We supply procedure packs to hospitals and buy in the 10 mL syringes that go into them.
We want a syringe of our own: sterile, single-use, worked by hand, with a Luer lock.

1. Volume: 20 million a year.
2. Dose: 10 mL, within 4% at the full mark. The scale reads in 0.2 mL steps, with lines at least 1 mm apart, centre to centre, and the millilitres numbered. Staff must see the liquid and any bubbles.
3. Size: closed, it fits our pack pocket, 125 mm long and 35 mm wide. Mass at most 9 g.
4. Connection: male Luer lock to ISO 80369-7. Tip 3.925 to 3.990 mm, 6% taper, at least 7.5 mm long, standing at least 2.1 mm past the lock. Right-hand two-start thread, 8.0 mm root, 7.0 mm crest, 5 mm lead.
5. Sealing: no leak at 3 bar, or at 88 kPa of vacuum. It survives a 100 N thumb push.
6. Feel: at most 9 N to start the plunger and 3 N to keep it moving, with the nozzle open.
7. Waste: at most 0.10 mL left inside after emptying.
8. Handling: room to draw 2 mL past the full mark for clearing air. A 40 N pull must not bring the plunger out. Closed, the thumb face stands at least 12.5 mm beyond the finger grip.
9. It must not roll on a tray tilted 10 degrees.
10. Environment: 5 to 40 °C, water-based medicines, an alcohol wipe outside, one ethylene oxide cycle at about 60 °C. Latex-free.
11. Cost: at most 4 euro cents, before packing and sterilising.
12. Maker: a medical disposables firm with a toolroom, extrusion, thermoforming, moulding, printing, automatic assembly and packing. Approved suppliers cover glass tube, vulcanised rubber, needles, springs, and turned and stamped metal.

The designer's answer:

**Bore against length**

The bore sets almost everything else, so I start there. A small bore spreads the scale out but makes the syringe long. A large one does the opposite and raises the thumb force.

At 13 mm, 10 mL takes 75.3 mm of stroke. The parts of the length that aren't stroke (nozzle, piston, overdraw, thumb room) need about 55 mm, so the closed syringe is about 131 mm long and misses the 125 mm pocket. At 17 mm the stroke is 44.1 mm and the fifty 0.2 mL steps shrink to 0.88 mm, under the 1 mm asked. I take 15.0 mm. The area is 176.7 mm², the stroke 56.6 mm and the step 1.13 mm. The closed length comes to 112 mm.

The loads follow from that area. At 3 bar the liquid pushes back with 0.3 × 176.7 = 53 N. A perfect vacuum pulls with 18 N. The 100 N thumb is therefore the worst case for the rod, and the 40 N pull for whatever keeps the plunger in.

**How many pieces**

Two pieces would be cheapest: a barrel, and a plunger whose own plastic lip seals. But a stiff lip has to match the bore within hundredths of a millimetre over the whole travel, while sliding at under 3 N. A rubber rib forgives far more, so I accept a third piece. A glass barrel would give a fine bore, but it breaks, and forming a lock on it doesn't fit 4 cents. A separate lock collar would add 20 million parts and a joint. I settle on barrel, rod and stopper, all injection moulded, with the lock moulded into the barrel.

**A barrel that must stay parallel**

Clear medical polypropylene shows the liquid, stands ethylene oxide and costs little. The wall is 0.85 mm, for an outside diameter of 16.7 mm. Hoop stress at 3 bar is 0.3 × 15 / (2 × 0.85) = 2.6 MPa, so strength doesn't set the wall. Mass and filling do. A 1.2 mm wall adds about 1.4 g and breaks the 9 g limit. At 0.85 mm the plastic already flows about 100 wall thicknesses from flange to nose.

The bore has no draft, because a tapered bore would change both squeeze and dose along the stroke. It forms on a long polished core in a straight pull. The finger flange is 1.6 mm thick. An oblong flange gives fingers more room, but it puts uneven plastic round the mouth, where I need the bore rounder than anywhere. I use a square, 25 mm across with 2 mm corners, whose plastic repeats every quarter turn. It leaves a finger 4.1 mm of ledge at the sides and 8.5 mm at the corners. Two opposite gates sit on the sides.

The square also resists rolling. A 31 mm round with four flats would hold to only about 11 degrees on a flat, and would start to roll from the round between two flats. Each side of the square reaches 10.5 mm either side of its middle, 12.5 mm from the axis, which would hold to 40 degrees if the flange carried all the weight. The nose rests on the round tube, though, and the balance point is near mid-length. There the support reaches half as far, 5.3 mm, and the axis is (8.35 + 12.5) / 2 = 10.4 mm up. The slope that tips it is 5.3 / 10.4 = 0.51, or about 27 degrees.

**The nose**

The cone is 3.96 mm at the tip, tapers 6%, and stands 2.2 mm past the collar. The collar is 9.5 mm outside. Its two thread ridges can't be stripped off a core: 8.0 mm over 7.0 mm would stretch the collar by about 12%. The thread core must unscrew, at the thread's own 5 mm lead.

I core the collar up into the end of the barrel, which leaves 1.2 to 1.4 mm of floor above it. The floor is flat at the rim, where the piston lands, and dished 0.5 mm toward the nozzle so that it drains. The channel, 2.1 widening to 2.4 mm, holds 0.048 mL and the dish 0.023 mL.

**Sealing without a stiff plunger**

The stopper is a latex-free styrene elastomer, about 55 Shore A. Vulcanised rubber recovers better after long squeezing, but it has to cure in the mould; the elastomer only has to cool, which suits the cost aim.

Two ribs, each 0.7 mm wide, do the sealing. They are 15.5 mm across when free, and the rod's head stretches the socket 0.1 mm a side, so the bore takes about 4% off their diameter. The body between them is 14.1 mm and stays about 0.4 mm clear of the bore. The face is flat, to meet the flat floor and leave little liquid behind.

I estimate that the ribs press on the bore with 35 N in all. With silicone oil, a friction coefficient of 0.2 after storage gives 7 N to start, and 0.05 gives 1.8 N moving. The oil is 4 mg on the bore and 0.5 mg on the stopper.

**A rod that is mostly air**

A solid rod would sink, cool slowly and waste resin. Four 1.0 mm ribs, 12.9 mm across, do the job in white polypropylene. Taken as a 98 mm strut pinned at both ends, with a modulus of 1.3 GPa and about 160 mm⁴ of section, the rod buckles near 215 N. Ribs 9 mm across would buckle near 80 N, under the thumb's 100 N. Below the 17.8 mm thumb disc the ribs narrow to 9.7 mm, which leaves 4 mm of rim to hook a finger under when drawing.

The mould parts along one pair of ribs, and the other pair is drafted. The head has two 11 mm buttons. The front one pushes the stopper's face, and the rear one sits under the second sealing rib and pulls the lip. The gate is in the middle of the head, where the rubber hides it.

**Keeping the plunger in**

A pin or clip would be another part. Instead a low bead stands just inside the mouth, 14.5 mm clear, and the rod's backing disc is 14.8 mm. They overlap by 0.15 mm a side. The bead is only 0.25 mm high, so it strips off its core with 3.4% stretch. The disc has two flats, 14.2 mm across, at the mould's parting line, so flash there can't scratch the bore. It still catches over about four fifths of its rim.

The disc meets the bead after 71.4 mm of travel, 14.8 mm past the last line, or 2.6 mL. Disc and bead give enough for the assembly machine to push the plunger in. The mouth flares to 16.4 mm, so the 15.5 mm ribs land on a slope.

**Order of assembly**

Mould the three pieces. Roll each barrel over a hot-foil die, with the zero line registered to the floor; the foil sinks 0.02 mm into the smooth tube. Bare lines would leave staff to count millilitres, so the die also prints the numerals 1 to 10 beside the long lines, about 2.5 mm high. They read upright with the nozzle up, as the syringe is held to clear air. Spray the bore with oil and tumble the stoppers in it. Snap the stopper onto the head, push the plunger past the bead and down to the floor, then leak-test samples, pack and sterilise.

**Check against the brief**

- Dose: met. A bore 0.05 mm off changes it by 0.7%, or 0.38 mm of stroke. The 4% is 2.26 mm, which leaves 1.9 mm for the placing of the print.
- Scale: met, with 0.2 mL steps, 1.13 mm spacing and every millilitre numbered.
- Visibility: met, with a clear barrel.
- Pocket: met, 112 mm long and 33.7 mm at the widest, corner to corner.
- Mass: met, about 8 g.
- Luer lock: sizes met as drawn, with a cone 11 mm long against the 7.5 asked. Holding the tip within 0.065 mm is tighter than ordinary moulding and needs steady process control. The standard's tests for leaks, pull-off, unscrewing, overriding and stress cracking are still to be run.
- Leaks at 3 bar and 88 kPa: to be tested, also after the 60 °C cycle, since the elastomer may take a set.
- 100 N push: not yet met at 40 °C by estimate, and to be tested. The rod's waist sees 100 / 18 = 5.6 MPa, but I estimate up to 26 MPa at the rib corners under the thumb disc, against a yield of about 30. At room temperature that allows a brief push, not a lasting load. At 40 °C the yield drops to about 24 and the corners would give, so they need a fillet under the disc, which isn't in the model yet, and the stress worked out again before the test. The flange needs the same test, and so does the barrel, which sees up to 100 / 176.7 = 0.57 MPa, or 5.7 bar, if the nozzle is blocked.
- Plunger forces: 7 N and 1.8 N by estimate, to be tested.
- Liquid left: met, 0.07 mL.
- Overdraw: met, 2.6 mL.
- 40 N pull: to be tested. I expect the bead to give way near 60 N, and only if disc and bore each hold to 0.05 mm.
- Thumb face: met, 16 mm beyond the flange.
- Rolling: to be tested. Laid on any side of the flange, closed and empty, it holds to about 27 degrees by working, against the 10 asked. Set down on a corner, it tips onto a side and may carry on to the next, so before release it must pass a trial on the tilted tray, started from a corner too.
- Environment: materials chosen for it and latex-free; the print's resistance to alcohol is to be tested.
- Cost: not costed. Three mouldings, no metal, thin walls and snap assembly serve it. Resin, cycle times and enough mould cavities for 20 million a year must be priced against the 4 cents before release.

Two moulding risks remain. The barrel shrinks onto its parallel core and will need a firm, even push to release. The ring where floor meets collar is about 2 mm thick and may sink, but it lies below the zero line, clear of the sealing bore.

design.py (build123d, millimetres) builds the pieces and their assembly, and ends with product, the parts list, where each made piece names the folder of its shop programs. Its other words: bodies: what moves as one, the first standing still; joins: how the copies of a body hold; joints: a tree, each at 0 in the pose drawn; holds_by: the pair that keeps a setting, or hand, or load; stops: copies that meet at the end of a range; order: each copy with the way it comes from, and how far; show: about six seconds of the product at work; stands: false if it is held, hung or bolted down; yearly: how many are made in a year; spec: the ratings, loads, sizes and flows of such a product.

FILE: design.py
"""10 mL three-piece Luer lock syringe, nozzle down, plunger home. All pieces share the nozzle's tip as origin."""
from math import asin, degrees, pi, radians, sqrt, tan

from build123d import *


# Barrel
BORE, BARREL_D, BARREL_L = 15.0, 16.7, 96.0  # ISO 7886-1 leaves the bore to the maker; the tube is parallel inside and out
SHOULDER_Z, ZERO_Z = 11.5, 12.6  # where the tube meets the end cone outside, and the floor inside
CONE = tan(radians(20))
DISH_D, DISH_DEPTH = 12.0, 0.5  # the floor drains to the nozzle inside the stopper's seat; dead space 0.07 mL
FLANGE_L, FLANGE_T, FLANGE_EDGE = 25.0, 1.6, 0.2  # square, to lie on a side and not roll
FLANGE_CORNER = 2.0  # makes it 33.7 across the corners, inside the pocket's 35
FLANGE_Z = BARREL_L - FLANGE_T
BEAD_D, BEAD_L = 14.5, 2.4  # retaining ring, low enough to strip off its core
BEAD_Z = FLANGE_Z - BEAD_L / 2
MOUTH_D, MOUTH_EDGE = 16.4, 0.5  # lead-in, wider than the stopper's ribs
BLEND = 0.3  # inside corners of the mouldings

# Male Luer lock, ISO 80369-7; the tip must hold 3.925 to 3.990, closer than usual moulding
TIP_D, TAPER, TIP_PROUD = 3.96, 0.06, 2.2  # the tip stands 2.1 proud at the least
TIP_EDGE, COLLAR_CHAMFER = 0.2, 0.3  # lead-ins for the hub
CHANNEL_TIP_D, CHANNEL_ROOT_D = 2.1, 2.4
COLLAR_D, THREAD_D, CREST_D = 9.5, 8.0, 7.0
ROOF_Z = 11.0  # the collar is cored up into the end cone, which keeps the floor thin
NOZZLE_ROOT_D = TIP_D + TAPER * ROOF_Z
PITCH, STARTS, THREAD_Z, THREAD_TURNS = 2.5, 2, 2.7, 1.8
LEAD = PITCH * STARTS
RIDGE_ROOT, RIDGE_CREST, RIDGE_SUNK = 1.0, 0.4, 0.1

# Graduation
VOLUME_ML, LINES_PER_ML = 10, 5
ML = 1000 / (pi * BORE**2 / 4)  # travel for one millilitre
STROKE = VOLUME_ML * ML
LONG_LINE, SHORT_LINE, LINE_W = 9.0, 5.0, 0.4
LINE_DEPTH = 0.02  # the tube is moulded smooth; the hot foil that prints the lines sinks them this far
GRADUATIONS = (SHORT_LINE, VOLUME_ML * LINES_PER_ML), (LONG_LINE, VOLUME_ML)  # length of line, divisions
NUMERAL_SIZE, NUMERAL_TURN = 3.5, 50  # type size, for digits about 2.5 high; degrees round the tube from the middle of the lines
SEAM = -94  # degrees; the tube's outer face starts and ends within the graduation

# Stopper, at its free size
STOPPER_D, STOPPER_L = 14.1, 7.5
SEAL_D, SEAL_W, SEAL_PITCH, SEAL_EDGE = 15.5, 0.7, 3.7, 0.2  # on the rod, the bore takes about 4% off the ribs' diameter
BAND_D, BAND_W = 14.3, 0.9
FACE_T = 1.5  # wall behind the flat face
LIP_L, STRETCH = 2.8, 0.1  # the lip behind the rod's head, and how far a side the rod stretches the socket
FUNNEL_D, FUNNEL_L = 11.2, 1.5  # lead-in for the head
BACK_Z = ZERO_Z + STOPPER_L

# Plunger rod
LENGTH = 112.0
THUMB_D, THUMB_T, THUMB_EDGE = 17.8, 1.6, 0.7
RIB_SPAN, WAIST_SPAN, RIB_T = 12.9, 9.7, 1.0
FLARE_Z, WAIST_Z = 89.0, 99.5
BACKING_W, BACKING_T, BACKING_EDGE = 14.2, 0.9, 0.2  # across two flats, which keep the parting line off the bore
BACKING_D = 14.8  # the rest of its rim catches on the bead; this and the bore hold to 0.05
BUTTON_D, BUTTON_T, BUTTON_EDGE = 11.0, 1.0, 0.3
NECK_D, PROP_D = 8.6, 10.0  # across the ribs behind and between the buttons
HEAD_Z, PULL_Z = ZERO_Z + FACE_T, BACK_Z - LIP_L  # where the head pushes the stopper's face and pulls its lip
DRAFT = 0.6  # degrees

# Travel until the backing disc's rounded edge meets the bead's arc
BEAD_H, CATCH = (BORE - BEAD_D) / 2, (BACKING_D - BEAD_D) / 2
BEAD_R = (BEAD_L**2 / 4 + BEAD_H**2) / (2 * BEAD_H)
RAMP_L = sqrt(CATCH * (2 * (BEAD_R + BACKING_EDGE) - CATCH))
TRAVEL = BEAD_Z - RAMP_L - (BACK_Z + BACKING_T - BACKING_EDGE)

ON_BASE = (Align.CENTER, Align.CENTER, Align.MIN)


def outer_cone(d):
    """The point (r, z) at diameter d on the outside of the barrel's end."""
    return d / 2, SHOULDER_Z - (BARREL_D - d) / 2 * CONE


def corner_at(sketch, point):
    return sketch.vertices().sort_by_distance(point)[0]


def lock_thread():
    """Two right-hand ridges, rooted in the collar's wall, that start with a round end and run out into the barrel's end."""
    root, crest = THREAD_D / 2 + RIDGE_SUNK, CREST_D / 2
    with BuildPart() as ridge:
        with BuildLine() as path:
            Helix(LEAD, LEAD * THREAD_TURNS / 2, root, center=(0, 0, THREAD_Z))
        with BuildSketch(Plane.XZ), Locations((0, THREAD_Z)):
            Polygon((crest, -RIDGE_CREST / 2), (root, -RIDGE_ROOT / 2), (root, RIDGE_ROOT / 2), (crest, RIDGE_CREST / 2), align=None)
        sweep(path=path.line, is_frenet=True)
    with BuildPart() as first:
        with BuildSketch(Plane.XZ), Locations((0, THREAD_Z)):
            Polygon((crest, 0), (root, 0), (root, RIDGE_ROOT / 2), (crest, RIDGE_CREST / 2), align=None)
        revolve(axis=Axis((0, 0, THREAD_Z), (1, 0, 0)), revolution_arc=180)
        add(ridge.part)
    return [Pos(Z=LEAD * turns) * Rot(Z=360 * (turns + start / STARTS) - 90) * length.part
            for start in range(STARTS) for turns, length in ((0, first), (THREAD_TURNS / 2, ridge))]


def graduation(length, divisions):
    """Lines of that length across the front of the tube, which divide the stroke evenly."""
    half_arc = degrees(asin(length / BARREL_D))
    with BuildPart() as lines:
        with BuildSketch(Plane.XZ), Locations((BARREL_D / 2, ZERO_Z + STROKE / 2)):
            with GridLocations(0, STROKE / divisions, 1, divisions + 1):
                Rectangle(2 * LINE_DEPTH, LINE_W)
        revolve(axis=Axis.Z, revolution_arc=2 * half_arc)
    return Rot(Z=-90 - half_arc) * lines.part


def numerals():
    """The millilitres, each beside its long line and upright when the nozzle points up."""
    with BuildPart() as digits:
        with BuildSketch(Plane.XZ):
            for ml in range(1, VOLUME_ML + 1):
                with Locations((0, ZERO_Z + ml * ML)):
                    Text(str(ml), NUMERAL_SIZE, align=(Align.CENTER, Align.CENTER), rotation=180)
        extrude(amount=BARREL_D)
        Cylinder(BARREL_D / 2 - LINE_DEPTH, BARREL_L, align=ON_BASE, mode=Mode.SUBTRACT)
    return Rot(Z=NUMERAL_TURN) * digits.part


def barrel_room():
    """The bore with its bead and round-lipped lead-in, the dished floor and the nozzle's channel."""
    r, bead_low, lip, throat = BORE / 2, BEAD_Z - BEAD_L / 2, (MOUTH_D / 2, BARREL_L), (CHANNEL_ROOT_D / 2, ZERO_Z - DISH_DEPTH)
    with BuildPart() as room:
        with BuildSketch(Plane.XZ) as section:
            with BuildLine():
                Polyline((r, FLANGE_Z), lip, (MOUTH_D / 2 + FLANGE_T, BARREL_L), (0, BARREL_L + FLANGE_T), (0, 0), (CHANNEL_TIP_D / 2, 0),
                         throat, (DISH_D / 2, ZERO_Z), (r, ZERO_Z), (r, bead_low))
                ThreePointArc((r, bead_low), (BEAD_D / 2, BEAD_Z), (r, FLANGE_Z))
            make_face()
            fillet([corner_at(section, point) for point in (throat, (r, ZERO_Z))], BLEND)
            fillet(corner_at(section, lip), MOUTH_EDGE)
        revolve(axis=Axis.Z)
    return room.part


def barrel_moulding():
    """The barrel as it leaves the mould, with a smooth tube."""
    thread, room = lock_thread(), barrel_room()
    nozzle_root, thread_root, collar_root = (NOZZLE_ROOT_D / 2, ROOF_Z), (THREAD_D / 2, ROOF_Z), outer_cone(COLLAR_D)
    with BuildPart() as barrel:
        with BuildSketch(Plane.XY.offset(BARREL_L)):  # finger flange
            RectangleRounded(FLANGE_L, FLANGE_L, FLANGE_CORNER)
        extrude(amount=-FLANGE_T)
        fillet(barrel.edges().group_by(Axis.Z)[0], FLANGE_EDGE)
        with BuildSketch(Plane.XZ.rotated((0, 0, SEAM))) as section:  # Luer cone, collar, end cone and tube
            Polygon((0, 0), (TIP_D / 2, 0), nozzle_root, thread_root, (THREAD_D / 2, TIP_PROUD), (COLLAR_D / 2, TIP_PROUD),
                    collar_root, outer_cone(BARREL_D), (BARREL_D / 2, BARREL_L), (0, BARREL_L), align=None)
            fillet([corner_at(section, point) for point in (nozzle_root, thread_root, collar_root)], BLEND)
            fillet(corner_at(section, (TIP_D / 2, 0)), TIP_EDGE)
        revolve(axis=Axis.Z)
        fillet(barrel.edges().filter_by_position(Axis.Z, FLANGE_Z, FLANGE_Z).sort_by(SortBy.LENGTH)[-1], BLEND)
        add(thread)
        with BuildSketch(Plane.XZ), Locations((THREAD_D / 2 + COLLAR_CHAMFER, TIP_PROUD)):  # chamfer on the collar and the ridges' starts
            Polygon((0, 0), (-RIDGE_ROOT, RIDGE_ROOT), (-RIDGE_ROOT, -RIDGE_ROOT), align=None)
        revolve(axis=Axis.Z, mode=Mode.SUBTRACT)
        add(room, mode=Mode.SUBTRACT)
    return barrel.part


def make_barrel():
    moulding, marks = barrel_moulding(), [*(graduation(*kind) for kind in GRADUATIONS), numerals()]
    with BuildPart() as barrel:
        add(moulding)
        for mark in marks:
            add(mark, mode=Mode.SUBTRACT)
    return barrel.part


def stopper_socket():
    """The undercut hollow that takes the rod's head."""
    wall, throat = BUTTON_D / 2 - STRETCH, NECK_D / 2 - STRETCH
    with BuildPart() as socket:
        with BuildSketch(Plane.XZ) as section:
            Polygon((0, HEAD_Z), (wall, HEAD_Z), (wall, PULL_Z), (throat, PULL_Z), (throat, BACK_Z - FUNNEL_L),
                    (FUNNEL_D / 2, BACK_Z), (0, BACK_Z), align=None)
            fillet(section.vertices().group_by(Axis.X)[-2], BUTTON_EDGE)
        revolve(axis=Axis.Z)
    return socket.part


def make_stopper():
    socket, corner = stopper_socket(), (Align.MIN, Align.MIN)
    with BuildPart() as stopper:
        with BuildSketch(Plane.XZ) as section:
            with Locations((0, ZERO_Z)):  # body, whose flat face lies on the zero line
                Rectangle(STOPPER_D / 2, STOPPER_L, align=corner)
            with Locations((0, ZERO_Z), (0, ZERO_Z + SEAL_PITCH)):  # sealing ribs
                Rectangle(SEAL_D / 2, SEAL_W, align=corner)
            with Locations((0, BACK_Z - BAND_W)):  # rear band
                Rectangle(BAND_D / 2, BAND_W, align=corner)
            fillet(section.vertices().group_by(Axis.X)[-1], SEAL_EDGE)
            roots = ZERO_Z + SEAL_W, ZERO_Z + SEAL_PITCH, ZERO_Z + SEAL_PITCH + SEAL_W
            fillet([corner_at(section, (STOPPER_D / 2, z)) for z in roots], SEAL_EDGE)
        revolve(axis=Axis.Z)
        add(socket, mode=Mode.SUBTRACT)
    return stopper.part


def disc(d, thickness, z, edge):
    """A round-edged disc of the rod that stands on z, its faces drafted both ways from the parting plane XZ."""
    with BuildPart() as plate:
        with Locations((0, 0, z)):
            Cylinder(d / 2, thickness, align=ON_BASE)
        split(bisect_by=Plane.XZ)
        draft(plate.faces().filter_by(Axis.Z), Plane.XZ, DRAFT)
        fillet(plate.edges().filter_by(GeomType.LINE, reverse=True), edge)
        mirror(about=Plane.XZ)
    return plate.part


def make_plunger_rod():
    buttons = [disc(BUTTON_D, BUTTON_T, z, BUTTON_EDGE) for z in (HEAD_Z, PULL_Z - BUTTON_T)]
    backing, thumb = disc(BACKING_D, BACKING_T, BACK_Z, BACKING_EDGE), disc(THUMB_D, THUMB_T, LENGTH - THUMB_T, THUMB_EDGE)
    head, bottom, top = PROP_D / 2, HEAD_Z + BUTTON_T / 2, LENGTH - THUMB_T / 2
    in_button, in_backing = PULL_Z - BUTTON_T / 2, BACK_Z + BACKING_T / 2
    rib_tip = RIB_T - RIB_SPAN * tan(radians(DRAFT))
    with BuildPart() as rod:
        with BuildSketch(Plane.XZ):  # outline of the ribs: head, neck, shaft and waist
            with BuildLine():
                Polyline((WAIST_SPAN / 2, WAIST_Z), (WAIST_SPAN / 2, top), (0, top), (0, bottom), (head, bottom), (head, in_button),
                         (NECK_D / 2, in_button), (NECK_D / 2, in_backing), (RIB_SPAN / 2, in_backing), (RIB_SPAN / 2, FLARE_Z))
                Spline((RIB_SPAN / 2, FLARE_Z), (WAIST_SPAN / 2, WAIST_Z), tangents=((0, 1), (0, 1)))
            make_face()
        revolve(axis=Axis.Z)
        with BuildSketch() as cross:  # the cross; the ribs that stand along the pull are drafted
            Rectangle(2 * RIB_SPAN, RIB_T)
            Polygon((RIB_T / 2, 0), (rib_tip / 2, RIB_SPAN / 2), (-rib_tip / 2, RIB_SPAN / 2),
                    (-RIB_T / 2, 0), (-rib_tip / 2, -RIB_SPAN / 2), (rib_tip / 2, -RIB_SPAN / 2), align=None)
            fillet(cross.vertices().sort_by_distance((0, 0, 0))[:4], BLEND)
        extrude(amount=LENGTH, mode=Mode.INTERSECT)
        add([*buttons, backing])
        Box(BACKING_W, THUMB_D, LENGTH, align=ON_BASE, mode=Mode.INTERSECT)  # the backing disc's flats
        add(thumb)
    return rod.part


LOCK_THREAD = {"male": False, "d": THREAD_D, "pitch": PITCH, "starts": STARTS, "from": [0, 0, TIP_PROUD], "to": [0, 0, ROOF_Z]}

if __name__ == "__main__":
    assembly = Compound(children=[
        Location() * make_barrel(),  # Barrel-1
        Location() * make_stopper(),  # Stopper-1
        Location() * make_plunger_rod(),  # Plunger rod-1
    ])

SEAL, STOP = ["Stopper-1", "Barrel-1"], ["Plunger rod-1", "Barrel-1"]
THUMB, GRIP, WING = [0, 0, LENGTH], [BARREL_D / 2, 0, FLARE_Z], [(BARREL_D + FLANGE_L) / 4, 0, FLANGE_Z]
BAR, THUMB_N = 3, 100  # working pressure, and a thumb's full force
OIL = {"with": "medical silicone oil, 1000 cSt"}
PRESS_N = 35  # the two ribs on the bore, at 55 Shore A
START_N, RESTART_N, SLIDE_N = (PRESS_N * mu for mu in (0.2, 0.1, 0.05))  # on silicone oil: after storage, after a pause, moving
BY_THUMB_DISC = {"grip": "Plunger rod-1", "at": THUMB, "hold": "Barrel-1", "by": [SEAL], "source": "worked"}
product = {
    "name": "10 mL Luer lock syringe",
    "yearly": 20_000_000,
    "pieces": {
        "Barrel": {"folder": "barrel", "material": "PP medical", "finish": "clear", "threads": [LOCK_THREAD]},
        "Stopper": {"folder": "stopper", "material": "TPE", "finish": "black rubber"},  # latex-free styrene elastomer, 55 Shore A
        "Plunger rod": {"folder": "plunger_rod", "material": "PP medical", "finish": "white plastic"},
    },
    "bodies": {"barrel": ["Barrel-1"], "plunger": ["Plunger rod-1", "Stopper-1"]},
    "joins": [["Stopper-1", "Plunger rod-1", "snap"]],
    # The plunger spins freely. The bead stops it up to three times the pull of full suction
    "joints": [{"name": "draw", "type": "turn-slide", "on": "barrel", "moves": "plunger", "at": [0, 0, ZERO_Z],
                "axis": [0, 0, 1], "range": [0, TRAVEL], "holds_by": SEAL}],
    "stops": [{"joint": "draw.slide", "at": 0, "between": SEAL},
              {"joint": "draw.slide", "at": TRAVEL, "between": STOP}],
    "order": [
        {"put": ["Barrel-1"], "lubricate": {**OIL, "how": "sprayed on the bore", "mg": 4}},  # 0.1 mg/cm2; ISO 7886-1 allows 0.25
        {"group": "plunger", "steps": [
            {"put": ["Plunger rod-1"]},
            {"put": ["Stopper-1"], "from": [0, 0, -1], "travel": 12, "lubricate": {**OIL, "how": "tumbled in a drum", "mg": 0.5}}]},
        {"put": ["@plunger"], "from": [0, 0, 1], "travel": BARREL_L},
    ],
    "show": [{"move": {"draw.slide": STROKE}, "seconds": 2.5}, {"move": {"draw.slide": STROKE - ML}, "seconds": 1},
             {"move": {"draw.slide": 0}, "seconds": 2.5}],
    "stands": False,
    "spec": {
        "size": [FLANGE_L, FLANGE_L, LENGTH], "grams": 8,
        "mates": [["Barrel-1", "luer male lock"]],
        "wetted": ["Barrel-1", "Stopper-1"], "meets": ["water", "ethanol"], "range_c": [5, 40], "bar": BAR,
        "flows": [{"of": "water", "bar": BAR, "in": [0, 0, 1], "out": [0, 0, ZERO_Z + ML], "open": {"draw.slide": STROKE}, "bore": 1.2}],
        "loads": [{"in": "Barrel-1", "bar": BAR}, {"on": "Plunger rod-1", "newtons": THUMB_N, "way": [0, 0, -1], "at": THUMB},
                  {"on": "Barrel-1", "newtons": THUMB_N / 2, "way": [0, 0, 1], "at": WING}],
        "acts": [
            {"act": "luer lock", "mate": "luer female lock", "from": 0, "to": 180, "grip": "Barrel-1", "at": GRIP,
             "by": ["hub's lugs in the thread", "cones wedging"], "curve": [[0, 2], [150, 5], [165, 40], [180, 100]], "source": "usual values"},
            {"act": "syringe plunger, fill", "joint": "draw.slide", "from": 0, "to": STROKE, **BY_THUMB_DISC,
             "curve": [[0, 0], [0.3, START_N], [1, SLIDE_N], [STROKE, SLIDE_N]]},
            {"act": "overdraw to the stop", "joint": "draw.slide", "from": STROKE, "to": TRAVEL, **BY_THUMB_DISC,
             "by": [SEAL, STOP], "source": "worked; the bead gives way at about 60 N",
             "curve": [[STROKE, 0], [STROKE + 0.3, RESTART_N], [STROKE + 1, SLIDE_N], [TRAVEL - 0.1, SLIDE_N], [TRAVEL, 10]]},
            {"act": "syringe plunger, clear air", "joint": "draw.slide", "from": TRAVEL, "to": STROKE, **BY_THUMB_DISC,
             "curve": [[TRAVEL, 0], [TRAVEL - 0.3, RESTART_N], [TRAVEL - 1, SLIDE_N], [STROKE, SLIDE_N]]},
            {"act": "syringe plunger, dispense", "joint": "draw.slide", "from": STROKE, "to": 0, **BY_THUMB_DISC,
             "curve": [[STROKE, 0], [STROKE - 0.3, RESTART_N], [STROKE - 1, SLIDE_N], [0.2, SLIDE_N], [0, 10]]},
            {"act": "luer lock, undo", "mate": "luer female lock", "from": 180, "to": 0, "grip": "Barrel-1", "at": GRIP,
             "by": ["cones letting go", "hub's lugs in the thread"], "curve": [[180, 0], [177, 80], [165, 5], [0, 2]], "source": "usual values"},
        ],
    },
}
